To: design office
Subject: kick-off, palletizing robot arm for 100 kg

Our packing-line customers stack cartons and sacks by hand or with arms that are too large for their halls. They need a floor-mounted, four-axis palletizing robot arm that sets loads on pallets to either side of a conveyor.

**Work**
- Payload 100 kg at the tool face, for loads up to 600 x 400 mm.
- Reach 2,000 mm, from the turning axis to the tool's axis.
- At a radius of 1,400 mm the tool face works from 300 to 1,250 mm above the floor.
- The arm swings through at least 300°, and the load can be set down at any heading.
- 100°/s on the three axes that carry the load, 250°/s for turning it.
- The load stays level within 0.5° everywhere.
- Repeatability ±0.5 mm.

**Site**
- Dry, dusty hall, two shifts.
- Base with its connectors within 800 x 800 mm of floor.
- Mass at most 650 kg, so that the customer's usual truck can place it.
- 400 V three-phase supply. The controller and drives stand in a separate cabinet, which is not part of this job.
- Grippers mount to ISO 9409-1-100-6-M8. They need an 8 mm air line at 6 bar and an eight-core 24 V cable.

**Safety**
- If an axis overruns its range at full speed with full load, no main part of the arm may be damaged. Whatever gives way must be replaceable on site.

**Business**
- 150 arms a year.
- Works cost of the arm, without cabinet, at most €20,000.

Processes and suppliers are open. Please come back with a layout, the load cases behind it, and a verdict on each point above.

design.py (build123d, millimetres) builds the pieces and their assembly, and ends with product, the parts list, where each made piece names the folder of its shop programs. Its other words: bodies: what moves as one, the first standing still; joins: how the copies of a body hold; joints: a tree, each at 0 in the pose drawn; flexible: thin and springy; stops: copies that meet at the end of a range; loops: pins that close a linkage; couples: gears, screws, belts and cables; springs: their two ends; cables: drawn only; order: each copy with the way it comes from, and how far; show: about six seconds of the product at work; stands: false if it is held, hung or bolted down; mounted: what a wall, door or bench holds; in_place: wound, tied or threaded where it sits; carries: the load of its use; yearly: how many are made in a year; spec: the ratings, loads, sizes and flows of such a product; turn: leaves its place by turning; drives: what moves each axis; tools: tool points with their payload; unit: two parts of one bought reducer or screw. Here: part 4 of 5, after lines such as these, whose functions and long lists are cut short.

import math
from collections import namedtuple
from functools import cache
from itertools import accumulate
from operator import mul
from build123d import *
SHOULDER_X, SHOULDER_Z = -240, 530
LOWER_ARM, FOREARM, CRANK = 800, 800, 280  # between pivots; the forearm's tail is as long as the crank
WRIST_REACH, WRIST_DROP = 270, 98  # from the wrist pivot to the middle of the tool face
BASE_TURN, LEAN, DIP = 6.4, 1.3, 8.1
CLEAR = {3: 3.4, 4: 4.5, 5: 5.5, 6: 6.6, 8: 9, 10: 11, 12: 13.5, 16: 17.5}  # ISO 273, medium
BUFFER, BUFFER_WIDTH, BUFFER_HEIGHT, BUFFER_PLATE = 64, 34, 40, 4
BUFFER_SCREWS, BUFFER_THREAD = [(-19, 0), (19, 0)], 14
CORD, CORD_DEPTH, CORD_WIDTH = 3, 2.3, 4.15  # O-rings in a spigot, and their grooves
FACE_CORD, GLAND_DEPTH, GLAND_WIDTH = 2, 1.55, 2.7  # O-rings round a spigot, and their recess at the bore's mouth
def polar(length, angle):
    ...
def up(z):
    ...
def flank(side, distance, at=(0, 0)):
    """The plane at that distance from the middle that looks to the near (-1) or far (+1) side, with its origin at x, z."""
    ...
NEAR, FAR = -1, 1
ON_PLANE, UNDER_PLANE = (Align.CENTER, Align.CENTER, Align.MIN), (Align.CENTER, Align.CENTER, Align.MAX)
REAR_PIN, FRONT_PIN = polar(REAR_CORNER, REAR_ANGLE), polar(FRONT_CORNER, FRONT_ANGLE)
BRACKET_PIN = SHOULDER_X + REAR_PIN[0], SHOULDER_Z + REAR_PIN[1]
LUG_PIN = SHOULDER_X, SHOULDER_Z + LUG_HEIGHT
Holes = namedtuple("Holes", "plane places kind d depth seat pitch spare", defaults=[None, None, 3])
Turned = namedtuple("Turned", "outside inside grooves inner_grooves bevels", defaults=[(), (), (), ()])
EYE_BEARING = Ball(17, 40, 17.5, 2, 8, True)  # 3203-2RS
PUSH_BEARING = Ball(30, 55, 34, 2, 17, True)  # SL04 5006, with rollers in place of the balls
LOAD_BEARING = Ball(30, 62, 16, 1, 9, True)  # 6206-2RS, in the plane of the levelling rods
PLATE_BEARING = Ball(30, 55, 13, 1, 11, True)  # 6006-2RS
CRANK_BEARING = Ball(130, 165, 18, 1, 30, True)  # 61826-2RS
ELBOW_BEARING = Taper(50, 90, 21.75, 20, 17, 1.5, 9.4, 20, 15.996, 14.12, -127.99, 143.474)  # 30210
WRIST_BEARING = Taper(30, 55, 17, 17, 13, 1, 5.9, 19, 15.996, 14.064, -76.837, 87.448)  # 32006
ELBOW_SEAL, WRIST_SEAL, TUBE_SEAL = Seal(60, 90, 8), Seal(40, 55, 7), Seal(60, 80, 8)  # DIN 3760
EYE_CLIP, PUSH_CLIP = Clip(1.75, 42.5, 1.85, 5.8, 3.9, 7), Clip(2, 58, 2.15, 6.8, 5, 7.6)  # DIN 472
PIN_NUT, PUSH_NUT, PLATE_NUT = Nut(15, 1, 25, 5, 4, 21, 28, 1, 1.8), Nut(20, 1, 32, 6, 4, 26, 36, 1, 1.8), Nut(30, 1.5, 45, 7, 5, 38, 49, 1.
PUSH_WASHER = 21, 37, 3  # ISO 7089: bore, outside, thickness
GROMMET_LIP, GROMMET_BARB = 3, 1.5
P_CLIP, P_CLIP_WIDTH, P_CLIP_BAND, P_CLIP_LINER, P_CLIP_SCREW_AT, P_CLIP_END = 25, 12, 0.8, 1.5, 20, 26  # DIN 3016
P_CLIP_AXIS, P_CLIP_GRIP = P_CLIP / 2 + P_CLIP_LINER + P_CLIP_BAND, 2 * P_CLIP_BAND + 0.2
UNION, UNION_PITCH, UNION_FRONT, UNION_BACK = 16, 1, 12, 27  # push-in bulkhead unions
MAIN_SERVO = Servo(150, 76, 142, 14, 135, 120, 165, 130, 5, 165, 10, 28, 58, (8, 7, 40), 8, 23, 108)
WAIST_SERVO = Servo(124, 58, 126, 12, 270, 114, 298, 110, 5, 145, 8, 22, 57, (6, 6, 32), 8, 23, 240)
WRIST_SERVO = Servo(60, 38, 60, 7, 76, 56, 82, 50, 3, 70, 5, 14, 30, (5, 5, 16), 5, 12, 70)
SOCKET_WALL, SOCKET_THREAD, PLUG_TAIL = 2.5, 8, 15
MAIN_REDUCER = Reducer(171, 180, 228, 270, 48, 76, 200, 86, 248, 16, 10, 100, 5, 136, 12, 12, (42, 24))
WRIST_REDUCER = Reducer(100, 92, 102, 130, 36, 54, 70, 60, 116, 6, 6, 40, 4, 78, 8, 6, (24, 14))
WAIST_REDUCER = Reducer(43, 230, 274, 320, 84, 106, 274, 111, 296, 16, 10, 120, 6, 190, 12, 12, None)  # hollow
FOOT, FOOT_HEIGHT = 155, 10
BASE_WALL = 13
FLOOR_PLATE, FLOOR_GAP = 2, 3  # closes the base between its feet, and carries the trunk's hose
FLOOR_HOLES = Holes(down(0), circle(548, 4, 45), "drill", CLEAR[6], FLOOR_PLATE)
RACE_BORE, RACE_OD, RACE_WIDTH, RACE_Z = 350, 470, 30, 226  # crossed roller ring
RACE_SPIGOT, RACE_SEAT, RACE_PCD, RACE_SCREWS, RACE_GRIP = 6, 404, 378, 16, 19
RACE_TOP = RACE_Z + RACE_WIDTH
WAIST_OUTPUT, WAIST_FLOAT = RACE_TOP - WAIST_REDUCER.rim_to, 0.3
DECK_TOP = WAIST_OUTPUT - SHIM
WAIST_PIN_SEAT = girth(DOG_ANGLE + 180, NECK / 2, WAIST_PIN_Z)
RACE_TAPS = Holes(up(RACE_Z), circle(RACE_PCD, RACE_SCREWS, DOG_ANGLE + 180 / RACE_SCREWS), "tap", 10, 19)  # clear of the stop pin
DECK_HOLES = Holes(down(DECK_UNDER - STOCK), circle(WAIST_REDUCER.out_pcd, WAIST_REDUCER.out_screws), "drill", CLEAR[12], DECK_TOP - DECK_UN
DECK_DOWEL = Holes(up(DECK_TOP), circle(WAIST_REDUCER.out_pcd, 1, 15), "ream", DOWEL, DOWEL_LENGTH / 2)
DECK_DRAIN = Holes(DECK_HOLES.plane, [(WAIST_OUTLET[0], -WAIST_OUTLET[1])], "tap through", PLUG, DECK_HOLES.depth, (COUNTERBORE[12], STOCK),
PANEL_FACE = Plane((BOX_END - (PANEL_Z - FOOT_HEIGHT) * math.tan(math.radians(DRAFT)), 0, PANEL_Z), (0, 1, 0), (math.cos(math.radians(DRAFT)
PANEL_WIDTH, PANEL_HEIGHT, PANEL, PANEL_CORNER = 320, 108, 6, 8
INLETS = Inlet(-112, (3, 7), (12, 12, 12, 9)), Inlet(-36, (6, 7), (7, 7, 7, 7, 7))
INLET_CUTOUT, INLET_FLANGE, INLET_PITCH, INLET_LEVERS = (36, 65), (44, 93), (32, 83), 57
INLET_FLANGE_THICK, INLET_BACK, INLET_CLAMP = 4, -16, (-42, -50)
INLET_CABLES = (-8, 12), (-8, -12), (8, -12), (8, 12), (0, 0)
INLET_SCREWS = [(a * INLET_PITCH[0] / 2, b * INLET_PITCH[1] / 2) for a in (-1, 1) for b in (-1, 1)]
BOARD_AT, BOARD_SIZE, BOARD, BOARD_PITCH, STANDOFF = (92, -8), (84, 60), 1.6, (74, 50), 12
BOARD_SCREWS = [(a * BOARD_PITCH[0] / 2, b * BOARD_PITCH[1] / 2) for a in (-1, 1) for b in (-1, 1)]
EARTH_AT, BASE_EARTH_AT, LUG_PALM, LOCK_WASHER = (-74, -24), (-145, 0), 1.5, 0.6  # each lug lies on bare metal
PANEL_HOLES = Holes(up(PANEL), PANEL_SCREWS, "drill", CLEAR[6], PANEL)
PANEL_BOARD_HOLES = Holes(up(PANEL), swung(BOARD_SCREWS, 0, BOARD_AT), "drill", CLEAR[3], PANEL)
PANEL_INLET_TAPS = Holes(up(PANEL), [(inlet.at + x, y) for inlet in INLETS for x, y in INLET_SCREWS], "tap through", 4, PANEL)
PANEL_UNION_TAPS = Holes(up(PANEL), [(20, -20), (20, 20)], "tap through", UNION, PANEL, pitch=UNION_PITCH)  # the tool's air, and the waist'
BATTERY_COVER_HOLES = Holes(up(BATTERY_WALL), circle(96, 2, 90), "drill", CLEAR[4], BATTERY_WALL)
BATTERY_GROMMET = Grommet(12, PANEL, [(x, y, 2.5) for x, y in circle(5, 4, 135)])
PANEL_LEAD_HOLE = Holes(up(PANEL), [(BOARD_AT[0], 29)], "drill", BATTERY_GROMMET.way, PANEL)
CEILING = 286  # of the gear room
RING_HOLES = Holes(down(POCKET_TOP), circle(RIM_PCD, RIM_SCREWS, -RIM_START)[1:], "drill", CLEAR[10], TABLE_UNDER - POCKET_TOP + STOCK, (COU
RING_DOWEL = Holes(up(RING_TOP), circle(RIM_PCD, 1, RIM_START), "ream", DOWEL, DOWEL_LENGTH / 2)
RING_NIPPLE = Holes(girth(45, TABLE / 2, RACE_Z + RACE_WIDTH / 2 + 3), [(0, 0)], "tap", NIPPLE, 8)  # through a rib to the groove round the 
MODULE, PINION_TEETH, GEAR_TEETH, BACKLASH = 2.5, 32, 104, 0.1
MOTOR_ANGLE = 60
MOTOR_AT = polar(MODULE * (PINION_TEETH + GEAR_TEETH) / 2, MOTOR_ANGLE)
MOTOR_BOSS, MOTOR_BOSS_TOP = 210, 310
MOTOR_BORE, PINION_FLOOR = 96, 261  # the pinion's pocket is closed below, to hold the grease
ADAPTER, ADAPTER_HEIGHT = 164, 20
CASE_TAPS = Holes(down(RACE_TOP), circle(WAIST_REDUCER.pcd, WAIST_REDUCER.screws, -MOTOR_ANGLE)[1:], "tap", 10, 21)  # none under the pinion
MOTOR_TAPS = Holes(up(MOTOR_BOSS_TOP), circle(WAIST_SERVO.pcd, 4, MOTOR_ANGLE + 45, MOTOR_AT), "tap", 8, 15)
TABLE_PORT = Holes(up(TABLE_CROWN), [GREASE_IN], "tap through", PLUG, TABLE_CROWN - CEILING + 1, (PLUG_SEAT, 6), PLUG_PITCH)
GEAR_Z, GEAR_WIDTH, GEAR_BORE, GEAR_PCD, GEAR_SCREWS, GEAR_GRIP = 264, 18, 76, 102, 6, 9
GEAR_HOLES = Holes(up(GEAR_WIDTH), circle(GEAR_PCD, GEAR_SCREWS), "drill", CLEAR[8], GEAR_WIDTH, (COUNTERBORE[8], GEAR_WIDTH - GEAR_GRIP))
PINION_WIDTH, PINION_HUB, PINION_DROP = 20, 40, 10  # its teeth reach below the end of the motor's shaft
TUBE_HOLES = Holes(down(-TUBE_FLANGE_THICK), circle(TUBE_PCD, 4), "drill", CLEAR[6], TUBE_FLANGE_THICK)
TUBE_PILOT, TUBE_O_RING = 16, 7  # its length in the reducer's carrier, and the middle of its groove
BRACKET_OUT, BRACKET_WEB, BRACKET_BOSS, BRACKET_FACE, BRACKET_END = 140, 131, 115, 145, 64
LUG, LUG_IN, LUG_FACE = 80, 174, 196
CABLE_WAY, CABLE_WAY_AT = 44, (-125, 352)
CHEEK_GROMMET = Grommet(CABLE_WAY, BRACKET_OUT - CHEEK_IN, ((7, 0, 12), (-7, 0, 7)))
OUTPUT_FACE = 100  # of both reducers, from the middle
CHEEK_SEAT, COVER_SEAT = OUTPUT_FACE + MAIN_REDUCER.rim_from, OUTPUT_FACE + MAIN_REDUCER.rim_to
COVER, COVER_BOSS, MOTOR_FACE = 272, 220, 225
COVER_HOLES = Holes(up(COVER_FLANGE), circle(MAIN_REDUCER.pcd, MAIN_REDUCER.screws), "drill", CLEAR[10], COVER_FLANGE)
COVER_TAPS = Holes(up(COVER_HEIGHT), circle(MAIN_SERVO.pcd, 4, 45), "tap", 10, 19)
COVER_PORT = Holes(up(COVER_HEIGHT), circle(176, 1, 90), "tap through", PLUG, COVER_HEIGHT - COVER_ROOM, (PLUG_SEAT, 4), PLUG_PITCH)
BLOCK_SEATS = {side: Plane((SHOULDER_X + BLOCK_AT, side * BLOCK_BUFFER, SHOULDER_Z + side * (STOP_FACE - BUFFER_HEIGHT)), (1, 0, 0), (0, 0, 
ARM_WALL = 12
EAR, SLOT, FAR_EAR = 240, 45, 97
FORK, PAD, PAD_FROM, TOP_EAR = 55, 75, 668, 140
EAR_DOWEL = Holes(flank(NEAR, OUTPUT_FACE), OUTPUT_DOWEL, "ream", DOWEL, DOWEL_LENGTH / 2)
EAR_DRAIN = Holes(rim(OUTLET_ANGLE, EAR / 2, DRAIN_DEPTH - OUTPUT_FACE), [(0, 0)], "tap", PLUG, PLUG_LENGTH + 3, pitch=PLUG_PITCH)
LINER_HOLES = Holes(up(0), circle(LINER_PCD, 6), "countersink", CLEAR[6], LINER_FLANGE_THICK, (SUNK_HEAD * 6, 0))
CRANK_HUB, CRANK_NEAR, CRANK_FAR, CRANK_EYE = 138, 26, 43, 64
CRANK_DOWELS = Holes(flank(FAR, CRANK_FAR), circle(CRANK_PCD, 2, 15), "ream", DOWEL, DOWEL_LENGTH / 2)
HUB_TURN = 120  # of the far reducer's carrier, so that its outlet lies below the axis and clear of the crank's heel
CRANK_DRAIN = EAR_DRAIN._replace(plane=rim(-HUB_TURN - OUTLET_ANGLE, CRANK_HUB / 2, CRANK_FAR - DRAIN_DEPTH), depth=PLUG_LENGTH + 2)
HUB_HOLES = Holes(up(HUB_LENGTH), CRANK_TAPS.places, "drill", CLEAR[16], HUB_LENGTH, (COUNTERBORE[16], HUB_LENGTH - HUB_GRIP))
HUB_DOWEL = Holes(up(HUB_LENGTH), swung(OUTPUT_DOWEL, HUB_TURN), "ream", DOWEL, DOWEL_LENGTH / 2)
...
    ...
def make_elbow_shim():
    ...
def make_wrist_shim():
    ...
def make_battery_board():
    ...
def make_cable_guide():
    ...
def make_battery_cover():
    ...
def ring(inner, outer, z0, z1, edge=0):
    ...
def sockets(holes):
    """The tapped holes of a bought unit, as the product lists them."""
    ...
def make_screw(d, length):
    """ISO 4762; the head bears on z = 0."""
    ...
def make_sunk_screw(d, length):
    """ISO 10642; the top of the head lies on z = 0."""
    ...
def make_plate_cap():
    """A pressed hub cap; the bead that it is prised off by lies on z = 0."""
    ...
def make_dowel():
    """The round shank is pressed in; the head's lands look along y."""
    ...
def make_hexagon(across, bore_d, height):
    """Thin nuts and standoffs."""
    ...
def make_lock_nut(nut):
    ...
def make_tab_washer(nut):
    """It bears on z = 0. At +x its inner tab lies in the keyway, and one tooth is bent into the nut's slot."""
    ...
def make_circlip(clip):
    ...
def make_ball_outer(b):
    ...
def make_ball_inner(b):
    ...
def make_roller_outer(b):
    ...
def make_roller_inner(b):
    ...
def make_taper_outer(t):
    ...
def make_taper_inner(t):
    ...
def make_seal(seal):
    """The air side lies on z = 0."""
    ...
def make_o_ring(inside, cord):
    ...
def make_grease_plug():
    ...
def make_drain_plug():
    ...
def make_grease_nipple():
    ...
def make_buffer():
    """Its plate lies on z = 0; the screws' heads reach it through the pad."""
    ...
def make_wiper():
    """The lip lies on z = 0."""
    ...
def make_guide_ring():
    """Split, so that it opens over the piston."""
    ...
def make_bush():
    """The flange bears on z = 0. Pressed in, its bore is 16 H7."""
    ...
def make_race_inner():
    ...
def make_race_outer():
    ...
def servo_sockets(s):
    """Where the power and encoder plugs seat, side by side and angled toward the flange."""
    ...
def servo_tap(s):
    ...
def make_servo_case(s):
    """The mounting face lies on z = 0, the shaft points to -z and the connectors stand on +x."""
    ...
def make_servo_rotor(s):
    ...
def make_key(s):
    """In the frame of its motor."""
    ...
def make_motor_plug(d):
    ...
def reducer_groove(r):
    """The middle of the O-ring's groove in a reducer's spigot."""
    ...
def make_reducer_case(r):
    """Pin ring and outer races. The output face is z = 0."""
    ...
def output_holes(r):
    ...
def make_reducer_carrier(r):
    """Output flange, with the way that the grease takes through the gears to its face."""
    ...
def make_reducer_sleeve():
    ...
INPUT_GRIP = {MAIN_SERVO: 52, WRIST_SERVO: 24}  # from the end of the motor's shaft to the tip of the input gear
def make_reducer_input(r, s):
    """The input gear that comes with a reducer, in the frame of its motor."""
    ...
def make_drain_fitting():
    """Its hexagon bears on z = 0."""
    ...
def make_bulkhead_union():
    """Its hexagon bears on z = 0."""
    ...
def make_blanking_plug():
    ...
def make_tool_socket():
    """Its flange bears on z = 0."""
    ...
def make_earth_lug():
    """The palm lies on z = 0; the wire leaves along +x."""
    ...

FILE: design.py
def make_lock_washer():
    with BuildPart() as washer:
        with BuildSketch():
            Circle(5)
            Circle(5.3 / 2, mode=Mode.SUBTRACT)
            with PolarLocations(5, 12):
                Rectangle(2, 0.8, mode=Mode.SUBTRACT)
        extrude(amount=LOCK_WASHER)
    return washer.part


def make_grommet(grommet):
    """Split, so that it opens round its cables. The outer lip bears on z = 0."""
    neck, lip, back = grommet.way / 2, grommet.way / 2 + GROMMET_LIP, -grommet.wall
    with BuildPart() as part:
        add(spun((0, back - GROMMET_LIP), (neck - 1, back - GROMMET_LIP), (neck + GROMMET_BARB, back - 0.5), (neck + GROMMET_BARB, back), (neck, back), (neck, 0), (lip, 0), (lip, GROMMET_LIP, 2), (0, GROMMET_LIP)))
        cut(*[disc(Plane((x, y, 0)), d, back - 5, 5) for x, y, d in grommet.cables])
    return part.part


def make_trunk_hose():
    """As it lies in the base."""
    frames = [Plane(place) for place in HOSE_WAY]
    with BuildPart() as hose:
        with BuildLine() as path:
            Line(frames[0].origin, frames[1].origin)
            for start, end in zip(frames[1:-2], frames[2:]):
                TangentArc(start.origin, end.origin, tangent=start.z_dir)
            Line(frames[-2].origin, frames[-1].origin)
        with BuildSketch(frames[0]):
            Circle(TRUNK_HOSE / 2)
            Circle(TRUNK_HOSE_BORE / 2, mode=Mode.SUBTRACT)
        sweep(path=path.line)
    return hose.part


def make_trunk_plug():
    """Split, so that it opens round the trunk. The outer face of its lip lies on z = 0."""
    with BuildPart() as plug:
        revolve(profile(Turned([(TRUNK_HOSE, 0, GROMMET_LIP), (TRUNK_HOSE_BORE, GROMMET_LIP, GROMMET_LIP + TRUNK_PLUG)])), Axis.Z)
        cut(*[disc(Plane((x, y, 0)), d, -1, 2 * TRUNK_PLUG) for x, y, d in TRUNK])
    return plug.part

def make_saddle():
    """Its feet lie on z = 0, and the hose runs along y."""
    height = TRUNK_HOSE - SADDLE_SQUEEZE
    with BuildPart() as saddle:
        with BuildSketch(Plane.XZ):
            SlotOverall(2 * (height + SADDLE_BAND), TRUNK_HOSE + 2 * SADDLE_BAND, rotation=90)
            Rectangle(SADDLE_LENGTH, 2 * SADDLE_BAND)
            SlotOverall(2 * height, TRUNK_HOSE, rotation=90, mode=Mode.SUBTRACT)
        extrude(amount=SADDLE_WIDTH / 2, both=True)
        split(bisect_by=Plane.XY)
        drill(Holes(up(SADDLE_BAND), SADDLE_SCREWS, "drill", CLEAR[6], SADDLE_BAND))
    return saddle.part


def make_clip_band():
    """The lower leg lies on z = 0; the cables run along y, and the screw stands at +x."""
    r, bend, upper = P_CLIP_AXIS - P_CLIP_BAND / 2, 1.9, P_CLIP_GRIP - P_CLIP_BAND / 2
    fall = math.degrees(math.asin((P_CLIP_AXIS - upper - bend) / (r + bend)))
    knee = polar(r + bend, fall)[0]
    with BuildPart() as band:
        with BuildLine(Plane.XZ) as path:
            Line((P_CLIP_END, P_CLIP_BAND / 2), (0, P_CLIP_BAND / 2))
            CenterArc((0, P_CLIP_AXIS), r, -90, -270 - fall)
            CenterArc((knee, upper + bend), bend, 180 - fall, 90 + fall)
            Line((knee, upper), (P_CLIP_END, upper))
        with BuildSketch(Plane((P_CLIP_END, 0, P_CLIP_BAND / 2), (0, 1, 0), (-1, 0, 0))):
            Rectangle(P_CLIP_WIDTH, P_CLIP_BAND)
        sweep(path=path.line)
        with Locations((P_CLIP_SCREW_AT, 0)):
            Cylinder(5.3 / 2, 10, mode=Mode.SUBTRACT)
        fillet(band.edges().filter_by(Axis.Z).group_by(Axis.X)[-1], 0.4 * P_CLIP_WIDTH)
    return band.part


def make_clip_liner():
    with BuildPart() as liner:
        with BuildSketch(Plane.YZ) as channel:  # grips the band's edges
            with Locations((0, (P_CLIP_BAND + P_CLIP_LINER - 0.8) / 2)):
                Rectangle(P_CLIP_WIDTH + 2.4, P_CLIP_BAND + P_CLIP_LINER + 0.8)
            with Locations((0, P_CLIP_BAND / 2)):
                Rectangle(P_CLIP_WIDTH + 0.1, P_CLIP_BAND + 0.1, mode=Mode.SUBTRACT)
            with Locations((0, -0.5)):
                Rectangle(P_CLIP_WIDTH - 4, 1.2, mode=Mode.SUBTRACT)
        extrude(amount=9)
        revolve(channel.sketch, axis=Axis((0, 0, P_CLIP_AXIS), (0, 1, 0)), revolution_arc=303)
        split(bisect_by=Plane.XY)
    return liner.part


def make_inlet(spec):
    """Bulkhead housing with its insert, its two levers and, on two straps behind it, its cable clamp. The flange lies on z = 0."""
    (width, length), (front, back) = INLET_CUTOUT, INLET_CLAMP
    with BuildPart() as inlet:
        with BuildSketch():
            RectangleRounded(*INLET_FLANGE, 4)
            with Locations(*INLET_SCREWS):
                Circle(CLEAR[4] / 2, mode=Mode.SUBTRACT)
        extrude(amount=INLET_FLANGE_THICK)
        with BuildSketch():
            RectangleRounded(INLET_FLANGE[0] - 2, length + 8, 4)
        extrude(amount=28)
        with BuildSketch(up(14)):
            RectangleRounded(INLET_LEVERS, length + 10, 4)
            Rectangle(INLET_LEVERS, 20, mode=Mode.SUBTRACT)
        extrude(amount=11)
        with BuildSketch():
            RectangleRounded(width - 2, length - 2, 3)
        extrude(amount=INLET_BACK)
        with BuildSketch(up(INLET_BACK)):
            with GridLocations(1, length - 4, 1, 2):
                Rectangle(16, 2)
        extrude(amount=front - INLET_BACK)
        with BuildSketch(up(front)):
            RectangleRounded(max(spec.cables) + 20, length - 2, 3)
            for place, d in zip(INLET_CABLES, spec.cables):
                with Locations(place):
                    Circle(d / 2, mode=Mode.SUBTRACT)
        extrude(amount=back - front)
        with BuildSketch(up(28)):
            RectangleRounded(width, length, 2)
        extrude(amount=-14, mode=Mode.SUBTRACT)
        with Locations((0, 0, 14)), GridLocations(27 / spec.contacts[0], 7, *spec.contacts):
            Box(2, 2, 10, align=ON_PLANE)
    return inlet.part


# ================================================================ where the links stand
WORLD = Location()
BASE_AT = Rot(0, 0, BASE_TURN)
AXLE = Pos(SHOULDER_X, 0, SHOULDER_Z)
ARM_AT, CRANK_AT = AXLE * Rot(0, -LEAN, 0), AXLE * Rot(0, -DIP, 0)


def point(place, x=0, y=0, z=0):
    return (place * Pos(x, y, z)).position


def listed(vector):
    return [round(v, 4) for v in vector]


def on(place, plane):
    return place * plane.location


ELBOW_AT = Pos(point(ARM_AT, z=LOWER_ARM))
FOREARM_AT = ELBOW_AT * Rot(0, -DIP, 0)
WRIST_AT = Pos(point(FOREARM_AT, -FOREARM))
PUSH_ROD_AT = Pos(point(CRANK_AT, CRANK, -PUSH_Y)) * Rot(0, -LEAN, 0)
REAR_ROD_AT = Pos(BRACKET_PIN[0], -ROD_Y, BRACKET_PIN[1]) * Rot(0, -LEAN, 0)
FRONT_ROD_AT = Pos(point(ELBOW_AT, FRONT_PIN[0], -ROD_Y, FRONT_PIN[1])) * Rot(0, -90 - DIP, 0)
LUG_AT = Pos(LUG_PIN[0], BALANCER_Y, LUG_PIN[1])
BALANCER_SPAN = point(ELBOW_AT, y=BALANCER_Y) - LUG_AT.position
PISTON_ROD_AT = LUG_AT * Rot(0, math.degrees(math.atan2(BALANCER_SPAN.X, BALANCER_SPAN.Z)), 0)
CYLINDER_AT = PISTON_ROD_AT * Pos(0, 0, BALANCER_SPAN.length)
SPRING_FROM = BALANCER_SPAN.length - BALANCER_END + BOTTOM_CAP_LENGTH
SPRING_FITTED = round(PISTON_AT - SPRING_FROM, 2)
LOWER_EYE_AT, UPPER_EYE_AT = PISTON_ROD_AT * Rot(0, 0, 180), CYLINDER_AT * Rot(180, 0, 0)
# Every eye with a 3203 bearing; +y is its circlip's side
EYES = [REAR_ROD_AT, REAR_ROD_AT * Pos(0, 0, LOWER_ARM), FRONT_ROD_AT, FRONT_ROD_AT * Pos(0, 0, FOREARM), LOWER_EYE_AT, UPPER_EYE_AT]
PUSH_EYES = [PUSH_ROD_AT, PUSH_ROD_AT * Pos(0, 0, LOWER_ARM)]
PANEL_AT = on(BASE_AT, PANEL_FACE)
BOARD_PLACE, BATTERY_COVER_AT = PANEL_AT * Pos(*BOARD_AT, PANEL + STANDOFF), PANEL_AT * Pos(BOARD_AT[0], 0, PANEL)
FLOOR_AT = BASE_AT * Pos(0, 0, FOOT_HEIGHT - FLOOR_PLATE)
WAIST_OUTPUT_AT = BASE_AT * Pos(0, 0, WAIST_OUTPUT)
WAIST_CASE_AT = Pos(0, 0, WAIST_OUTPUT) * Rot(0, 0, MOTOR_ANGLE)
GEAR_AT = Rot(0, 0, MOTOR_ANGLE + 180 / GEAR_TEETH)  # a gap faces the pinion's tooth
WAIST_MOTOR_AT = Pos(*MOTOR_AT, MOTOR_BOSS_TOP + ADAPTER_HEIGHT) * Rot(0, 0, MOTOR_ANGLE + 90)
PINION_AT = WAIST_MOTOR_AT * Pos(0, 0, -WAIST_SERVO.shaft_length - PINION_DROP)
MAIN_MOTORS = [on(AXLE, flank(side, MOTOR_FACE)) * Rot(0, 0, side * 90) for side in (NEAR, FAR)]  # connectors underneath
MAIN_CASES = [on(AXLE, flank(side, OUTPUT_FACE)) for side in (NEAR, FAR)]
MAIN_OUTPUTS = [on(ARM_AT, flank(NEAR, OUTPUT_FACE)), on(CRANK_AT, flank(FAR, OUTPUT_FACE)) * Rot(0, 0, HUB_TURN)]
COVERS = [on(AXLE, flank(NEAR, COVER_SEAT)), on(AXLE, flank(FAR, COVER_SEAT)) * Rot(0, 0, 180)]
HUB_AT, LINER_AT = on(CRANK_AT, flank(FAR, CRANK_FAR)), on(ARM_AT, flank(FAR, FAR_EAR))
ELBOW_ENDS = [on(ARM_AT, flank(side, 0, (0, LOWER_ARM))) for side in (NEAR, FAR)]
WRIST_ENDS = [on(WRIST_AT, flank(side, 0)) for side in (NEAR, FAR)]
WRIST_DRIVE_AT = WRIST_AT * Pos(*CUP_AT, WRIST_OUTPUT)
WRIST_ADAPTER_AT = WRIST_AT * Pos(*CUP_AT, WRIST_COVER_SEAT)
WRIST_MOTOR_AT = WRIST_ADAPTER_AT * Pos(0, 0, WRIST_ADAPTER_HEIGHT)
TOOL_AT = WRIST_AT * Pos(*CUP_AT, -WRIST_DROP)
FLIP = Rot(180, 0, 0)


def rise(z):
    return Pos(0, 0, z)


def heads(place, holes, grip=0):
    """Where the screws of a pattern bear: in its counterbores, or grip above its plane."""
    return [on(place, holes.plane) * Pos(x, y, grip - (holes.seat[1] if holes.seat else 0)) for x, y in holes.places]


def seated(places, eye, depth=0):
    """In each eye, depth from the lip toward the circlip."""
    return [on(place, flank(FAR, eye.lip - eye.width / 2 + depth)) for place in places]


PLATE_PINS = [on(ELBOW_AT, flank(NEAR, PLATE_FACE, at)) for at in (REAR_PIN, FRONT_PIN)] + [flank(FAR, LUG_FACE, LUG_PIN).location]
BRACKET_PIN_AT, WRIST_PIN_AT = flank(NEAR, BRACKET_FACE, BRACKET_PIN).location, on(WRIST_AT, flank(NEAR, ROD_BEARING_OUT, FRONT_PIN))
PUSH_PINS = [on(link, flank(NEAR, PUSH_BEARING_OUT, (CRANK, 0))) for link in (CRANK_AT, FOREARM_AT)]
# Where the tab washers bear
PIN_LOCKS = [*[on(place, lock_seat(shape, PIN_NUT)) for place, shape in ((BRACKET_PIN_AT, BRACKET_PIVOT), *[(p, PLATE_PIN) for p in PLATE_PINS[:2]], (WRIST_PIN_AT, WRIST_PIN), (PLATE_PINS[2], PLATE_PIN))], ELBOW_ENDS[1] * rise(STUB_NUT_AT)]
PUSH_LOCKS = [on(place, lock_seat(shape, PUSH_NUT)) for place, shape in zip(PUSH_PINS, (CRANK_PIN, TAIL_PIN))]
PLATE_LOCK = ELBOW_ENDS[0] * rise(PLATE_NUT_AT)
MOTOR_PLUGS = [on(place, seat) for place, s in ((WAIST_MOTOR_AT, WAIST_SERVO), *[(p, MAIN_SERVO) for p in MAIN_MOTORS]) for seat in servo_sockets(s)]
WRIST_PLUGS = [on(WRIST_MOTOR_AT, seat) for seat in servo_sockets(WRIST_SERVO)]
INLET_PLACES = [PANEL_AT * Pos(inlet.at, 0, PANEL) for inlet in INLETS]
EARTH_LUGS = [PANEL_AT * Pos(*at, z) * Rot(0, 180, 0) * Rot(0, 0, 90) for at, z in ((EARTH_AT, 0), (BASE_EARTH_AT, -BASE_WALL))]
CHEEK_WAYS = [flank(side, BRACKET_OUT, CABLE_WAY_AT).location for side in (NEAR, FAR)]
LEAD_WAY, = heads(PANEL_AT, PANEL_LEAD_HOLE)
AIR_IN, DRAIN_OUT = heads(PANEL_AT, PANEL_UNION_TAPS)
DRAIN_IN, = heads(BASE_AT, DECK_DRAIN)
(AIR_OUT,), (TOOL_SOCKET_AT,) = (heads(WRIST_AT, holes) for holes in SHELF_TAPS)
NIPPLES = heads(WORLD, RING_NIPPLE) + [p for holes in FOREARM_NIPPLES for p in heads(FOREARM_AT, holes)]
DRAIN_PLUGS = heads(ARM_AT, EAR_DRAIN) + heads(CRANK_AT, CRANK_DRAIN)
BUFFERS = [*[seat.location for seat in (*BLOCK_SEATS.values(), POST_TAPS.plane)], on(ARM_AT, BRIDGE_TAPS.plane), on(ARM_AT, BULKHEAD_BUFFER)]
WAIST_PIN_AT, STOP_PIN_AT = on(BASE_AT, WAIST_PIN_SEAT), STOP_PIN_HOLE.plane.location
CLIPS = [POST_CLIP.location, on(ARM_AT, EAR_CLIP), on(ARM_AT, ARM_CLIP), on(FOREARM_AT, HEAD_CLIP), on(FOREARM_AT, BEAM_CLIP), on(WRIST_AT, WRIST_CLIP)]
CLIP_BRACKET_AT, (ARM_WAY_AT,) = on(ARM_AT, ARM_BRACKET_TAPS.plane), heads(ARM_AT, ARM_WAY)
TUBE_AT = WAIST_OUTPUT_AT * rise(-WAIST_REDUCER.pilot_length)
IN_GLAND = rise(-GLAND_DEPTH / 2)
O_RINGS = {"Cover O-ring": (195, CORD), "Tube O-ring": (59, CORD), "Case O-ring": (WAIST_REDUCER.spigot, FACE_CORD), "Adapter O-ring": (MOTOR_BORE, FACE_CORD),
           "Waist O-ring": (WAIST_SERVO.pilot, FACE_CORD), "Motor O-ring": (MAIN_SERVO.pilot, FACE_CORD)}


def station(body, place, at, heading):
    """A point of a cable's way, and its direction there, given in the frame of that place."""
    return body, point(place, *at), (point(place, *heading) - place.position).normalized()


def clipped(body, place, sense):
    return [station(body, place, (0, end * sense * (P_CLIP_WIDTH / 2 + 4), P_CLIP_AXIS), (0, sense, 0)) for end in (-1, 1)]


def laid(turn, *stations):
    """The frames of a bundle along its way from the cable guide, each carried on from the one before without twist."""
    across, before, frames = Vector(*polar(1, turn)), stations[0][2], []
    for body, at, heading in stations:
        across, before = across - (before + heading) * across.dot(heading) / (1 + before.dot(heading)), heading
        frames.append((body, Plane(at, across, heading).location))
    return frames


def walled(body, place, at, start, end):
    """Along y through a grommet, from one face of its wall to the other."""
    sense = math.copysign(1, end - start)
    return [station(body, place, (at[0], y, at[1]), (0, sense, 0)) for y in (start - sense * GROMMET_LIP, end + sense * GROMMET_LIP)]


GUIDE_AT, GUIDE_TOP = rise(GUIDE_Z), GUIDE_Z + GUIDE_HEIGHT + GROMMET_LIP
# From the guide's grommet to the plug in the hose, 1.06 m of the trunk share the waist's 167 degrees, at 158 degrees a metre
TRUNK_WAY = laid(0, *[station("turntable", WORLD, (0, 0, z), (0, 0, 1)) for z in (GUIDE_TOP, GUIDE_Z)],
                 *[station("base", BASE_AT * place, (0, 0, 0), (0, 0, -1)) for place in (*HOSE_WAY[:-1], HOSE_WAY[-1] * rise(GROMMET_LIP))])[::-1]
# Wherever the wrist's bundle moves it lies in a conduit, which is clamped on both sides of each joint. The long one crosses the shoulder axis in the near ear's recess, rises in the
# lower arm, leaves by its rear wall and passes the elbow in a loop on the far side. The bundle then runs through the forearm's beam, and the short one takes it over the wrist axis
ARM_CONDUIT = [
    *clipped("turntable", CLIPS[0], -1), *clipped("lower arm", CLIPS[1], -1), *[station("lower arm", ARM_AT, *at) for at in (((16, -31, 165), (-0.08, 0.28, 1)), ((-12, 12, 286), (0, 0.3, 1)))],
    *[station("lower arm", ARM_WAY_AT, (0, 0, z), (0, 0, 1)) for z in (-ARM_WALL - GROMMET_LIP, GROMMET_LIP)], station("lower arm", ARM_AT, (155, 60, 418), (0.4, 0.65, 1)),
    *clipped("lower arm", CLIPS[2], 1), station("lower arm", ARM_AT, (208, 83, 690), (0.6, 0, 1)), *clipped("forearm", CLIPS[3], -1),
]
WRIST_CONDUIT = [*clipped("forearm", CLIPS[4], 1), *clipped("wrist", CLIPS[5], -1)]
WRIST_WAY = laid(
    BUNDLE_TURN, station("turntable", WORLD, (*BUNDLE_AT, GUIDE_TOP), (0, 0, 1)), station("turntable", WORLD, (-50, -24, 368), (-1, -0.55, 0)), *ARM_CONDUIT,
    station("forearm", FOREARM_AT, (-103, 92, 100), (-1, 0, 0.05)), *walled("forearm", FOREARM_AT, HEAD_WAY_AT, HEAD_SIDE, BEAM_SIDE - BEAM_WALL),
    *[station("forearm", FOREARM_AT, (x, -14, z), (-1, 0, -0.1)) for x, z in ((-186, 98), (BEAM_WAY_AT[0] + 46, BEAM_WAY_AT[1] + 5))],
    *walled("forearm", FOREARM_AT, BEAM_WAY_AT, BEAM_SIDE - BEAM_WALL, BEAM_SIDE), *WRIST_CONDUIT,
)


def grommet_on(place, face, at):
    """Where a grommet of the wrist's bundle sits, turned as the bundle lies there."""
    seat = on(place, flank(FAR, face, at))
    frame = min((frame for _, frame in WRIST_WAY), key=lambda frame: (frame.position - seat.position).length)
    return Plane(seat.position, Plane(frame).x_dir, (0, 1, 0)).location


DOWELS = (BASE_AT, DECK_DOWEL), (ARM_AT, EAR_DOWEL), (HUB_AT, HUB_DOWEL), (CRANK_AT, CRANK_DOWELS), (WORLD, RING_DOWEL)
DOWEL_PLACES = [seat * Rot(0, 0, math.degrees(math.atan2(y, x))) for place, holes in DOWELS for seat, (x, y) in zip(heads(place, holes, -holes.depth), holes.places)]
# The screws: name, thread, length and places. From M6 up they are of class 10.9, and all are set with medium thread lock. The output screws take 106 N m, which leaves 40 to 64 kN in each.
SCREWS = {
    "Race screw": (10, 35, heads(BASE_AT, RACE_TAPS, RACE_GRIP)),
    "Rim screw": (10, 30, heads(WORLD, RING_HOLES)),
    "Gear screw": (8, 20, heads(GEAR_AT * rise(GEAR_Z), GEAR_HOLES)),
    "Waist case screw": (10, 40, heads(WORLD, CASE_TAPS, WAIST_REDUCER.rim_to - WAIST_REDUCER.rim_from)),
    "Deck screw": (12, 45, heads(BASE_AT, DECK_HOLES)),
    "Tube screw": (6, 20, heads(TUBE_AT, TUBE_HOLES)),
    "Pinion screw": (8, 25, heads(PINION_AT, WASHER_HOLE)),
    "Waist motor screw": (8, 45, heads(WORLD, MOTOR_TAPS, ADAPTER_HEIGHT + WAIST_SERVO.flange)),
    "Liner screw": (6, 20, heads(LINER_AT, LINER_HOLES)),
    "Hub screw": (16, 60, heads(HUB_AT, HUB_HOLES)),
    "Output screw": (12, 90, heads(MAIN_OUTPUTS[0], output_holes(MAIN_REDUCER))),
    "Hub output screw": (12, 80, heads(MAIN_OUTPUTS[1], output_holes(MAIN_REDUCER))),
    "Cover screw": (10, 65, [p for place in COVERS for p in heads(place, COVER_HOLES)]),
    "Input gear screw": (8, 70, [place * rise(-MAIN_SERVO.shaft_length - INPUT_GRIP[MAIN_SERVO]) * FLIP for place in MAIN_MOTORS]),
    "Motor screw": (10, 30, [p for place in COVERS for p in heads(place, COVER_TAPS, MAIN_SERVO.flange)]),
    "Elbow screw": (8, 20, [p for place in ELBOW_ENDS for p in heads(place, FLANGE_HOLES)]),
    "Tie screw": (6, 60, heads(ELBOW_ENDS[1], STUB_TIE_HOLES)),
    "Wrist cap screw": (6, 18, [p for place in WRIST_ENDS for p in heads(place, PIVOT_CAP_HOLES)]),
    "Wrist shaft screw": (8, 30, [p for place in WRIST_ENDS for p in heads(place, PIVOT_CAP_MIDDLE)]),
    "Wrist drive screw": (6, 40, heads(WRIST_ADAPTER_AT, WRIST_ADAPTER_HOLES)),
    "Wrist gear screw": (5, 35, [WRIST_MOTOR_AT * rise(-WRIST_SERVO.shaft_length - INPUT_GRIP[WRIST_SERVO]) * FLIP]),
    "Wrist motor screw": (5, 16, heads(WRIST_ADAPTER_AT, WRIST_ADAPTER_TAPS, WRIST_SERVO.flange)),
    "Flange screw": (6, 25, heads(TOOL_AT, TOOL_HOLES)),
    "Eye screw": (16, 35, [CYLINDER_AT * rise(-EYE_NECK - TOP_CAP_GRIP) * FLIP]),
    "Cap screw": (8, 16, [p for holes in TUBE_CROSS_HOLES for p in heads(CYLINDER_AT * rise(-TUBE_FROM), holes)]),
    "Panel screw": (6, 18, heads(PANEL_AT, PANEL_HOLES)),
    "Inlet screw": (4, 8, heads(PANEL_AT, PANEL_INLET_TAPS, INLET_FLANGE_THICK)),
    "Standoff screw": (3, 10, [place * FLIP for place in heads(PANEL_AT, PANEL_BOARD_HOLES, -PANEL)]),
    "Board screw": (3, 6, [BOARD_PLACE * Pos(x, y, BOARD) for x, y in BOARD_SCREWS]),
    "Earth screw": (5, 8, [place * rise(LUG_PALM + LOCK_WASHER) for place in EARTH_LUGS]),
    "Clip screw": (5, 10, [place * Pos(P_CLIP_SCREW_AT, 0, P_CLIP_GRIP) for place in CLIPS]),
    "Clip bracket screw": (6, 16, heads(CLIP_BRACKET_AT, CLIP_BRACKET_HOLES)),
    "Saddle screw": (6, 12, [place * FLIP for place in heads(FLOOR_AT, SADDLE_HOLES, -FLOOR_PLATE)]),
    "Buffer screw": (6, 16, [place * Pos(x, y, BUFFER_PLATE) for place in BUFFERS for x, y in BUFFER_SCREWS]),
    "Guide screw": (5, 20, heads(GUIDE_AT, GUIDE_HOLES)),
    "Floor screw": (6, 12, heads(FLOOR_AT, FLOOR_HOLES)),
    "Battery cover screw": (4, 8, heads(BATTERY_COVER_AT, BATTERY_COVER_HOLES)),
}
COUNTERSUNK = "Pinion screw", "Liner screw", "Wrist cap screw", "Wrist shaft screw"


def screws(name):
    d, length, places = SCREWS[name]
    return [place * (make_sunk_screw if name in COUNTERSUNK else make_screw)(d, length) for place in places]


def each(places, piece):
    return [place * piece for place in places]


if __name__ == "__main__":
    assembly = Compound(children=[
        BASE_AT * make_base(),  # Base-1
        PANEL_AT * make_connector_panel(),  # Connector panel-1
        INLET_PLACES[0] * make_inlet(INLETS[0]),  # Power inlet-1
        INLET_PLACES[1] * make_inlet(INLETS[1]),  # Signal inlet-1
        *each([BOARD_PLACE * Pos(x, y, -STANDOFF) for x, y in BOARD_SCREWS], make_hexagon(5.5, 3, STANDOFF)),  # Standoff
        BOARD_PLACE * make_battery_board(),  # Battery board-1
        LEAD_WAY * make_grommet(BATTERY_GROMMET),  # Battery grommet-1

        BATTERY_COVER_AT * make_battery_cover(),  # Battery cover-1
        *each([AIR_IN, DRAIN_OUT, AIR_OUT], make_bulkhead_union()),  # Bulkhead union
        DRAIN_OUT * rise(UNION_FRONT) * make_blanking_plug(),  # Blanking plug-1
        DRAIN_IN * make_drain_fitting(),  # Drain fitting-1
        FLOOR_AT * make_floor_plate(),  # Floor plate-1
        BASE_AT * make_trunk_hose(),  # Trunk hose-1
        TRUNK_WAY[0][1] * make_trunk_plug(),  # Trunk plug-1
        *each([BASE_AT * place for place in SADDLES], make_saddle()),  # Saddle
        *each(heads(FLOOR_AT, SADDLE_HOLES, SADDLE_BAND), make_hexagon(10, 6, 5.2)),  # Saddle nut
        WAIST_PIN_AT * make_waist_stop_pin(),  # Waist stop pin-1
        STOP_PIN_AT * make_crank_stop_pin(),  # Crank stop pin-1
        *each(BUFFERS, make_buffer()),  # Buffer
        *each(EARTH_LUGS, make_earth_lug()),  # Earth lug
        *each([place * rise(LUG_PALM) for place in EARTH_LUGS], make_lock_washer()),  # Lock washer
        rise(RACE_Z) * BASE_AT * make_race_inner(),  # Waist bearing inner ring-1
        rise(RACE_Z) * make_race_outer(),  # Waist bearing outer ring-1
        WORLD * make_bearing_ring(),  # Bearing ring-1
        WORLD * make_turntable(),  # Turntable-1
        BASE_AT * rise(DECK_TOP) * make_waist_shim(),  # Waist shim-1
        WAIST_CASE_AT * make_reducer_case(WAIST_REDUCER),  # Waist reducer case-1
        WAIST_OUTPUT_AT * make_reducer_carrier(WAIST_REDUCER),  # Waist reducer carrier-1
        GEAR_AT * rise(WAIST_OUTPUT) * make_reducer_sleeve(),  # Waist reducer input-1
        GEAR_AT * rise(GEAR_Z) * make_centre_gear(),  # Centre gear-1
        rise(RACE_TOP) * FLIP * IN_GLAND * make_o_ring(*O_RINGS["Case O-ring"]),  # Case O-ring-1
        TUBE_AT * make_cable_tube(),  # Cable tube-1
        GUIDE_AT * make_cable_guide(),  # Cable guide-1
        GUIDE_AT * rise(GUIDE_HEIGHT) * make_grommet(GUIDE_GROMMET),  # Guide grommet-1
        TUBE_AT * rise(TUBE_O_RING) * make_o_ring(*O_RINGS["Tube O-ring"]),  # Tube O-ring-1
        WAIST_MOTOR_AT * rise(-ADAPTER_HEIGHT) * IN_GLAND * make_o_ring(*O_RINGS["Adapter O-ring"]),  # Adapter O-ring-1
        WAIST_MOTOR_AT * IN_GLAND * make_o_ring(*O_RINGS["Waist O-ring"]),  # Waist O-ring-1
        rise(CEILING + TUBE_SEAL.width) * FLIP * make_seal(TUBE_SEAL),  # Tube seal-1
        WAIST_MOTOR_AT * rise(-ADAPTER_HEIGHT) * make_waist_adapter(),  # Waist adapter-1
        WAIST_MOTOR_AT * make_servo_case(WAIST_SERVO),  # Waist motor-1
        WAIST_MOTOR_AT * make_servo_rotor(WAIST_SERVO),  # Waist rotor-1
        WAIST_MOTOR_AT * make_key(WAIST_SERVO),  # Waist key-1
        PINION_AT * make_waist_pinion(),  # Waist pinion-1
        PINION_AT * make_pinion_washer(),  # Pinion washer-1
        *each(MAIN_CASES, make_reducer_case(MAIN_REDUCER)),  # Main reducer case
        *each(MAIN_OUTPUTS, make_reducer_carrier(MAIN_REDUCER)),  # Main reducer carrier
        *each(MAIN_MOTORS, make_reducer_input(MAIN_REDUCER, MAIN_SERVO)),  # Main reducer input
        *each([place * rise(reducer_groove(MAIN_REDUCER)) for place in MAIN_CASES], make_o_ring(*O_RINGS["Cover O-ring"])),  # Cover O-ring
        *each([place * IN_GLAND for place in MAIN_MOTORS], make_o_ring(*O_RINGS["Motor O-ring"])),  # Motor O-ring
        *each(COVERS, make_reducer_cover()),  # Reducer cover
        *each(MAIN_MOTORS, make_servo_case(MAIN_SERVO)),  # Main motor
        *each(MAIN_MOTORS, make_servo_rotor(MAIN_SERVO)),  # Main rotor
        *each(MAIN_MOTORS, make_key(MAIN_SERVO)),  # Main key
        *each(MOTOR_PLUGS, make_motor_plug(MAIN_SERVO.socket)),  # Motor plug
        *each(heads(WORLD, TABLE_PORT) + [p for place in COVERS for p in heads(place, COVER_PORT)], make_grease_plug()),  # Grease plug
        *each(DRAIN_PLUGS, make_drain_plug()),  # Drain plug
        *each(NIPPLES, make_grease_nipple()),  # Grease nipple
        *each(DOWEL_PLACES, make_dowel()),  # Dowel
        ARM_AT * make_lower_arm(),  # Lower arm-1
        LINER_AT * make_bearing_liner(),  # Bearing liner-1
        CRANK_AT * make_crank(),  # Crank-1
        HUB_AT * make_crank_hub(),  # Crank hub-1
        HUB_AT * make_ball_inner(CRANK_BEARING),  # Crank bearing inner ring-1
        HUB_AT * make_ball_outer(CRANK_BEARING),  # Crank bearing outer ring-1
        FOREARM_AT * make_forearm(),  # Forearm-1
        ARM_WAY_AT * make_grommet(ARM_GROMMET),  # Arm grommet-1
        CLIP_BRACKET_AT * make_clip_bracket(),  # Clip bracket-1
        grommet_on(FOREARM_AT, HEAD_SIDE, HEAD_WAY_AT) * make_grommet(HEAD_GROMMET),  # Head grommet-1
        grommet_on(FOREARM_AT, BEAM_SIDE, BEAM_WAY_AT) * make_grommet(BEAM_GROMMET),  # Beam grommet-1
        *each(CHEEK_WAYS, make_grommet(CHEEK_GROMMET)),  # Cheek grommet
        *each(CLIPS, make_clip_band()),  # P-clip band
        *each(CLIPS, make_clip_liner()),  # P-clip liner
        ELBOW_ENDS[0] * make_elbow_shaft(),  # Elbow shaft-1
        ELBOW_ENDS[1] * make_balancer_stub(),  # Balancer stub-1
        ELBOW_ENDS[1] * rise(PAD) * make_elbow_shim(),  # Elbow shim-1
        ELBOW_ENDS[0] * make_elbow_spacer(),  # Elbow spacer-1
        *each([place * rise(ELBOW_CUP) for place in ELBOW_ENDS], make_taper_outer(ELBOW_BEARING)),  # Elbow bearing cup
        *each([place * rise(ELBOW_CUP) for place in ELBOW_ENDS], make_taper_inner(ELBOW_BEARING)),  # Elbow bearing cone
        *each([place * rise(HEAD_SIDE - ELBOW_SEAL.width) for place in ELBOW_ENDS], make_seal(ELBOW_SEAL)),  # Elbow seal
        ELBOW_AT * make_triangular_plate(),  # Triangular plate-1
        ELBOW_ENDS[0] * rise(PLATE_HUB_IN) * make_ball_outer(LOAD_BEARING),  # Load bearing outer ring-1
        ELBOW_ENDS[0] * rise(PLATE_HUB_IN) * make_ball_inner(LOAD_BEARING),  # Load bearing inner ring-1
        ELBOW_ENDS[0] * rise(PLATE_SEATS[1]) * make_ball_outer(PLATE_BEARING),  # Plate bearing outer ring-1
        ELBOW_ENDS[0] * rise(PLATE_SEATS[1]) * make_ball_inner(PLATE_BEARING),  # Plate bearing inner ring-1
        ELBOW_ENDS[0] * rise(PLATE_HUB_OUT) * make_plate_cap(),  # Plate cap-1
        ELBOW_ENDS[0] * rise(PLATE_SEATS[0]) * make_plate_spacer(),  # Plate spacer-1
        PLATE_LOCK * make_tab_washer(PLATE_NUT),  # Plate tab washer-1
        PLATE_LOCK * rise(PLATE_NUT.washer) * make_lock_nut(PLATE_NUT),  # Plate nut-1
        PUSH_ROD_AT * make_push_rod(),  # Push rod-1
        REAR_ROD_AT * make_rear_rod(),  # Rear rod-1
        FRONT_ROD_AT * make_front_rod(),  # Front rod-1
        *each(seated(EYES, ROD_EYE), make_ball_outer(EYE_BEARING)),  # Eye bearing outer ring
        *each(seated(EYES, ROD_EYE), make_ball_inner(EYE_BEARING)),  # Eye bearing inner ring
        *each(seated(EYES, ROD_EYE, EYE_BEARING.width), make_circlip(EYE_CLIP)),  # Eye circlip
        *each(seated(PUSH_EYES, PUSH_EYE), make_roller_outer(PUSH_BEARING)),  # Push bearing outer ring
        *each(seated(PUSH_EYES, PUSH_EYE), make_roller_inner(PUSH_BEARING)),  # Push bearing inner ring
        *each(seated(PUSH_EYES, PUSH_EYE, PUSH_BEARING.width), make_circlip(PUSH_CLIP)),  # Push circlip
        *each(seated(PUSH_EYES, PUSH_EYE, PUSH_BEARING.width), make_push_spacer()),  # Push spacer
        seated(EYES, ROD_EYE, EYE_BEARING.width)[3] * make_rod_spacer(),  # Rod spacer-1
        *each([place * FLIP for place in seated([*EYES[:3], LOWER_EYE_AT], ROD_EYE)], make_pin_spacer()),  # Pin spacer
        *each(PLATE_PINS, make_short_pin()),  # Short pin
        BRACKET_PIN_AT * make_bracket_pin(),  # Bracket pin-1
        WRIST_PIN_AT * make_wrist_pin(),  # Wrist pin-1
        PUSH_PINS[0] * make_crank_pin(),  # Crank pin-1
        PUSH_PINS[1] * make_tail_pin(),  # Tail pin-1
        *each([place * rise(-NUT_GAP) for place in PIN_LOCKS[:3] + PIN_LOCKS[4:]], make_nut_spacer()),  # Nut spacer
        *each(PIN_LOCKS, make_tab_washer(PIN_NUT)),  # Pin tab washer
        *each([place * rise(PIN_NUT.washer) for place in PIN_LOCKS], make_lock_nut(PIN_NUT)),  # Pin nut
        *each([place * rise(-PUSH_WASHER[2]) for place in PUSH_LOCKS], ring(*PUSH_WASHER[:2], 0, PUSH_WASHER[2])),  # Push washer
        *each(PUSH_LOCKS, make_tab_washer(PUSH_NUT)),  # Push tab washer
        *each([place * rise(PUSH_NUT.washer) for place in PUSH_LOCKS], make_lock_nut(PUSH_NUT)),  # Push nut
        WRIST_AT * make_wrist_bracket(),  # Wrist bracket-1
        WRIST_ENDS[0] * make_wrist_shaft(),  # Wrist shaft-1
        WRIST_ENDS[0] * make_wrist_spacer(),  # Wrist spacer-1
        *each(WRIST_ENDS, make_wrist_cap()),  # Wrist cap
        *each([place * rise(WRIST_FACE) for place in WRIST_ENDS], make_wrist_shim()),  # Wrist shim
        *each([place * rise(WRIST_CUP) for place in WRIST_ENDS], make_taper_outer(WRIST_BEARING)),  # Wrist bearing cup
        *each([place * rise(WRIST_CUP) for place in WRIST_ENDS], make_taper_inner(WRIST_BEARING)),  # Wrist bearing cone
        *each([place * rise(BEAM_SIDE - WRIST_SEAL.width) for place in WRIST_ENDS], make_seal(WRIST_SEAL)),  # Wrist seal
        WRIST_DRIVE_AT * make_reducer_case(WRIST_REDUCER),  # Wrist reducer case-1
        WRIST_DRIVE_AT * make_reducer_carrier(WRIST_REDUCER),  # Wrist reducer carrier-1
        WRIST_MOTOR_AT * make_reducer_input(WRIST_REDUCER, WRIST_SERVO),  # Wrist reducer input-1
        WRIST_ADAPTER_AT * make_wrist_adapter(),  # Wrist adapter-1
        WRIST_MOTOR_AT * make_servo_case(WRIST_SERVO),  # Wrist motor-1
        WRIST_MOTOR_AT * make_servo_rotor(WRIST_SERVO),  # Wrist rotor-1
        WRIST_MOTOR_AT * make_key(WRIST_SERVO),  # Wrist key-1
        *each(WRIST_PLUGS, make_motor_plug(WRIST_SERVO.socket)),  # Wrist plug
        TOOL_AT * make_tool_flange(),  # Tool flange-1
        TOOL_SOCKET_AT * make_tool_socket(),  # Tool socket-1
        *each([LOWER_EYE_AT, UPPER_EYE_AT], make_balancer_eye()),  # Balancer eye
        CYLINDER_AT * rise(-EYE_NECK) * make_top_cap(),  # Top cap-1
        CYLINDER_AT * rise(-TUBE_FROM) * make_balancer_tube(),  # Balancer tube-1
        CYLINDER_AT * rise(-BALANCER_END) * make_bottom_cap(),  # Bottom cap-1
        CYLINDER_AT * rise(BUSH_SEAT - BALANCER_END) * make_bush(),  # Rod bush-1
        CYLINDER_AT * rise(-BALANCER_END) * make_wiper(),  # Rod wiper-1
        PISTON_ROD_AT * rise(SPRING_FROM) * make_balancer_spring(SPRING_FITTED),  # Balancer spring-1
        PISTON_ROD_AT * rise(ROD_FROM) * make_piston_rod(),  # Piston rod-1
        PISTON_ROD_AT * rise(PISTON_AT) * make_piston(),  # Piston-1
        PISTON_ROD_AT * rise(PISTON_AT) * make_guide_ring(),  # Guide ring-1
        *each([PISTON_ROD_AT * rise(z) for z in (EYE_NECK, PISTON_AT + PISTON_THICK)], make_hexagon(24, PISTON_ROD, 8)),  # Rod nut
        *screws("Race screw"),  # Race screw
        *screws("Rim screw"),  # Rim screw
        *screws("Gear screw"),  # Gear screw
        *screws("Waist case screw"),  # Waist case screw
        *screws("Deck screw"),  # Deck screw
        *screws("Tube screw"),  # Tube screw
        *screws("Pinion screw"),  # Pinion screw
        *screws("Waist motor screw"),  # Waist motor screw
        *screws("Liner screw"),  # Liner screw
        *screws("Hub screw"),  # Hub screw
        *screws("Output screw"),  # Output screw
        *screws("Hub output screw"),  # Hub output screw
        *screws("Cover screw"),  # Cover screw
        *screws("Input gear screw"),  # Input gear screw
        *screws("Motor screw"),  # Motor screw
        *screws("Elbow screw"),  # Elbow screw
        *screws("Tie screw"),  # Tie screw
        *screws("Wrist cap screw"),  # Wrist cap screw
        *screws("Wrist shaft screw"),  # Wrist shaft screw
        *screws("Wrist drive screw"),  # Wrist drive screw
        *screws("Wrist gear screw"),  # Wrist gear screw
        *screws("Wrist motor screw"),  # Wrist motor screw
        *screws("Flange screw"),  # Flange screw
        *screws("Eye screw"),  # Eye screw
        *screws("Cap screw"),  # Cap screw
        *screws("Panel screw"),  # Panel screw
        *screws("Inlet screw"),  # Inlet screw
        *screws("Standoff screw"),  # Standoff screw
        *screws("Board screw"),  # Board screw
        *screws("Earth screw"),  # Earth screw
        *screws("Clip screw"),  # Clip screw
        *screws("Clip bracket screw"),  # Clip bracket screw
        *screws("Saddle screw"),  # Saddle screw
        *screws("Buffer screw"),  # Buffer screw
        *screws("Guide screw"),  # Guide screw
        *screws("Floor screw"),  # Floor screw
        *screws("Battery cover screw"),  # Battery cover screw
    ])


def copies(name, first=1, last=None):
    return [f"{name}-{k}" for k in range(first, (last or first) + 1)]


def set_of(name, part=None):
    """The copies of a kind of screw: all, or those of the near (0) or far (1) side."""
    count = len(SCREWS[name][2])
    return copies(name, 1, count) if part is None else copies(name, part * count // 2 + 1, (part + 1) * count // 2)


def made(name, material, finish, threads=None):
    return {name: {"folder": name.lower().replace(" ", "_"), "material": material, "finish": finish, **({"threads": threads} if threads else {})}}


def bought(name, what, material, finish, grams, threads=None):
    return {name: {"bought": what, "material": material, "finish": finish, "grams": grams, **({"threads": threads} if threads else {})}}


def thread(male, d, pitch, start, end):
    return {"male": male, "d": d, "pitch": pitch, "from": listed(start), "to": listed(end)}


def pin_thread(shape, nut):
    return [thread(True, nut.d, nut.pitch, (0, 0, shape.outside[0][1]), (0, 0, shape.grooves[0][1]))]


def socket_threads(s):
    return [thread(True, s.socket, 1, seat.origin, seat.offset(SOCKET_THREAD).origin) for seat in servo_sockets(s)]


def bearing(name, what, inner, outer, rings=("inner ring", "outer ring")):
    return {**bought(f"{name} {rings[0]}", what, "bearing steel 100Cr6", "ground steel", inner), **bought(f"{name} {rings[1]}", what, "bearing steel 100Cr6", "ground steel", outer)}


def lock_nut(name, size, nut, grams, washer_grams):
    return {**bought(f"{name} nut", f"slotted lock nut DIN 981 KM{size}, M{nut.d} x {nut.pitch}", "steel C45", "zinc steel", grams, [thread(False, nut.d, nut.pitch, (0, 0, 0), (0, 0, nut.thick))]),
            **bought(f"{name} tab washer", f"tab washer DIN 5406 MB{size}, {nut.d} x {nut.teeth} x {nut.washer}", "steel DC01", "zinc steel", washer_grams)}


def circlip(name, eye, grams):
    """Squeezed with pliers to go in."""
    return {name: {"bought": f"circlip for a {eye.bearing.od} bore, {eye.clip.thick} thick (DIN 472)", "material": "spring steel", "finish": "blackened spring steel", "grams": grams, "flexible": True}}


def grommet(name, sizes, grams):
    return bought(f"{name} grommet", f"split rubber cable grommet for a hole of {sizes.way} in a wall of {sizes.wall}, cables {', '.join(str(d) for *_, d in sizes.cables)}", "rubber", "black rubber", grams)


def motor(name, what, s, case, rotor):
    return {**bought(f"{name} motor", what, "aluminium, electrical steel, copper", BLACK, case, socket_threads(s)), **bought(f"{name} rotor", what, "steel, magnets", "ground steel", rotor, sockets(servo_tap(s))),
            **bought(f"{name} key", "motor shaft key {} x {} x {}, round ends (DIN 6885 A)".format(*s.key), "steel C45", "steel", round(math.prod(s.key) * 0.0075))}


def reducer(name, what, grams, carrier_threads=None, input_threads=None):
    parts = zip(("case", "carrier", "input"), grams, (None, carrier_threads, input_threads))
    return {k: v for part, weight, threads in parts for k, v in bought(f"{name} reducer {part}", what, "hardened alloy steel", "ground steel", weight, threads).items()}


def hinge(name, parent, child, place, axis=(0, 1, 0), **more):
    return {"name": name, "type": "hinge", "on": parent, "moves": child, "at": listed(place.position), "axis": list(axis), **more}


def way(place, x=0, y=0, z=0):
    """A direction of that place, in the product's frame."""
    return listed(point(place, x, y, z) - place.position)


def put(what, direction=None, travel=None):
    step = {"put": [what] if isinstance(what, str) else what}
    return {**step, "from": list(direction), "travel": travel} if direction else step


def group(name, *steps):
    return {"group": name, "steps": list(steps)}


def both(name, k=1, rings=("inner ring", "outer ring")):
    return [f"{name} {part}-{k}" for part in rings]


def p_clip(k):
    return [f"P-clip band-{k}", f"P-clip liner-{k}", f"Clip screw-{k}"]


def clip_steps(k):
    *clip, screw = p_clip(k)
    return put(clip, way(CLIPS[k - 1], z=1), 15), put(screw, way(CLIPS[k - 1], z=1), 15)


def buffer(*numbers):
    return [name for k in numbers for name in (f"Buffer-{k}", *copies("Buffer screw", 2 * k - 1, 2 * k))]


def buffer_steps(*numbers):
    return [step for k in numbers for step in (put(buffer(k)[0], way(BUFFERS[k - 1], z=1), 15), put(buffer(k)[1:], way(BUFFERS[k - 1], z=1), 55))]


def lock(name, *numbers):
    return [f"{name} {part}-{k}" for part in ("tab washer", "nut") for k in numbers]


def lock_steps(name, direction, *numbers):
    return [put([f"{name} {part}-{k}" for k in numbers], direction, 15) for part in ("tab washer", "nut")]


def screwed_in(name, places, *numbers):
    """Each of these copies goes in along its own axis."""
    return [put(f"{name}-{k}", way(places[k - 1], z=1), 16) for k in numbers]


def eye_steps(k, direction, kind="Eye"):
    return put(both(f"{kind} bearing", k), direction, 40), put(f"{kind} circlip-{k}", direction, 20)


# The ductile iron is EN-GJS-500-7. The A356 is solution treated and aged to T6 at the foundry
# The spring is of 54SiCr6, shot peened, and its closed ends are ground flat
ORANGE, RED, BLACK = "#ff6a0a paint", "#d8121e paint", "#2b2a28 paint"
IRON, DUCTILE, ALLOY, SHAFT_STEEL, STEEL, WROUGHT = "cast iron", "ductile iron", "aluminium A356", "alloy steel 42CrMo4", "steel C45", "aluminium 6061-T6"
CASE_STEEL, MILD_STEEL, TOUGH_STEEL, SHEET_STEEL = "case-hardening steel 16MnCr5", "mild steel S235", "structural steel S355", "steel DC01"
UP, DOWN, FROM_NEAR, FROM_FAR = (0, 0, 1), (0, 0, -1), (0, -1, 0), (0, 1, 0)
SIDES = FROM_NEAR, FROM_FAR
OUTSIDE, INSIDE = way(PANEL_AT, z=1), way(PANEL_AT, z=-1)
UP_ROD, DOWN_ROD = way(PISTON_ROD_AT, z=1), way(PISTON_ROD_AT, z=-1)
TAPERED = "cone", "cup"
WAIST_RATIO = WAIST_REDUCER.ratio * GEAR_TEETH / PINION_TEETH
EFFICIENCY = 0.8


def via(body, place, at, heading):
    return [body, *map(listed, station(body, place, at, heading)[1:])]


def along(frames, x, y, _):
    """One cable's lane in a bundle."""
    return [via(body, frame, (x, y, 0), UP) for body, frame in frames]


def into(body, plug, s=MAIN_SERVO):
    return via(body, plug, (0, 0, s.socket + PLUG_TAIL), (0, 0, -1))


def riser(inlet, k, lane):
    """From the back of an inlet and through its clamp into the trunk."""
    return [via("base", INLET_PLACES[inlet], (*INLET_CABLES[k], z), DOWN) for z in (INLET_BACK, INLET_CLAMP[1])] + [
        via("base", INLET_PLACES[inlet], (INLET_CABLES[k][0] + (29, -4)[inlet], INLET_CABLES[k][1] - 4, -125), ((0.2, -0.2)[inlet], -0.2, -1))] + along(TRUNK_WAY, *TRUNK[lane])


def through(body, place, grommet, k):
    """Outward through a hole of a grommet."""
    return [via(body, place, (*grommet.cables[k][:2], z), UP) for z in (-grommet.wall - GROMMET_LIP, GROMMET_LIP)]


def to_waist(k):
    x, y, _ = MOTOR_PLUGS[k].position
    return [via("turntable", WORLD, (16 * k - 14, 88, 392 + 18 * k), (-0.15, 1, 0.4)), via("turntable", WORLD, (x, y, 480), UP), into("turntable", MOTOR_PLUGS[k])]


def to_shoulder(side, k, plug):
    """Out through the cheek and under the cover."""
    shift, plug = CHEEK_GROMMET.cables[k][0], MOTOR_PLUGS[plug]
    return [via("turntable", WORLD, (-48 + shift, side * (42 + shift / 2), 369), (-1, side * 0.6, -0.3)), *through("turntable", CHEEK_WAYS[side > 0], CHEEK_GROMMET, k),
            via("turntable", WORLD, (-164 + shift, side * 214, 372 + shift), (-0.8, side * 0.6, 0.45)), via("turntable", WORLD, (plug.position.X + 7, side * 244, 430), (-0.35, side * 0.7, 0.5)), into("turntable", plug)]

def to_wrist(k):
    return along(WRIST_WAY[1:], *BUNDLE[k])


def to_flange_drive(k):
    """Over the wrist's far plate."""
    shift = 10 * k - 5
    return [via("wrist", WRIST_AT, (-146, 50 + shift, 38 + shift), (-0.6, -0.55, 0)), via("wrist", WRIST_AT, (-198, 11 + 2 * shift, 12), (-1, -0.4, 0.1)), into("wrist", WRIST_PLUGS[k], WRIST_SERVO)]


def lead(d, finish, *points):
    return {"d": d, "finish": finish, "through": [p for part in points for p in part]}


POWER, SIGNAL, AIR, TOOL = range(4)
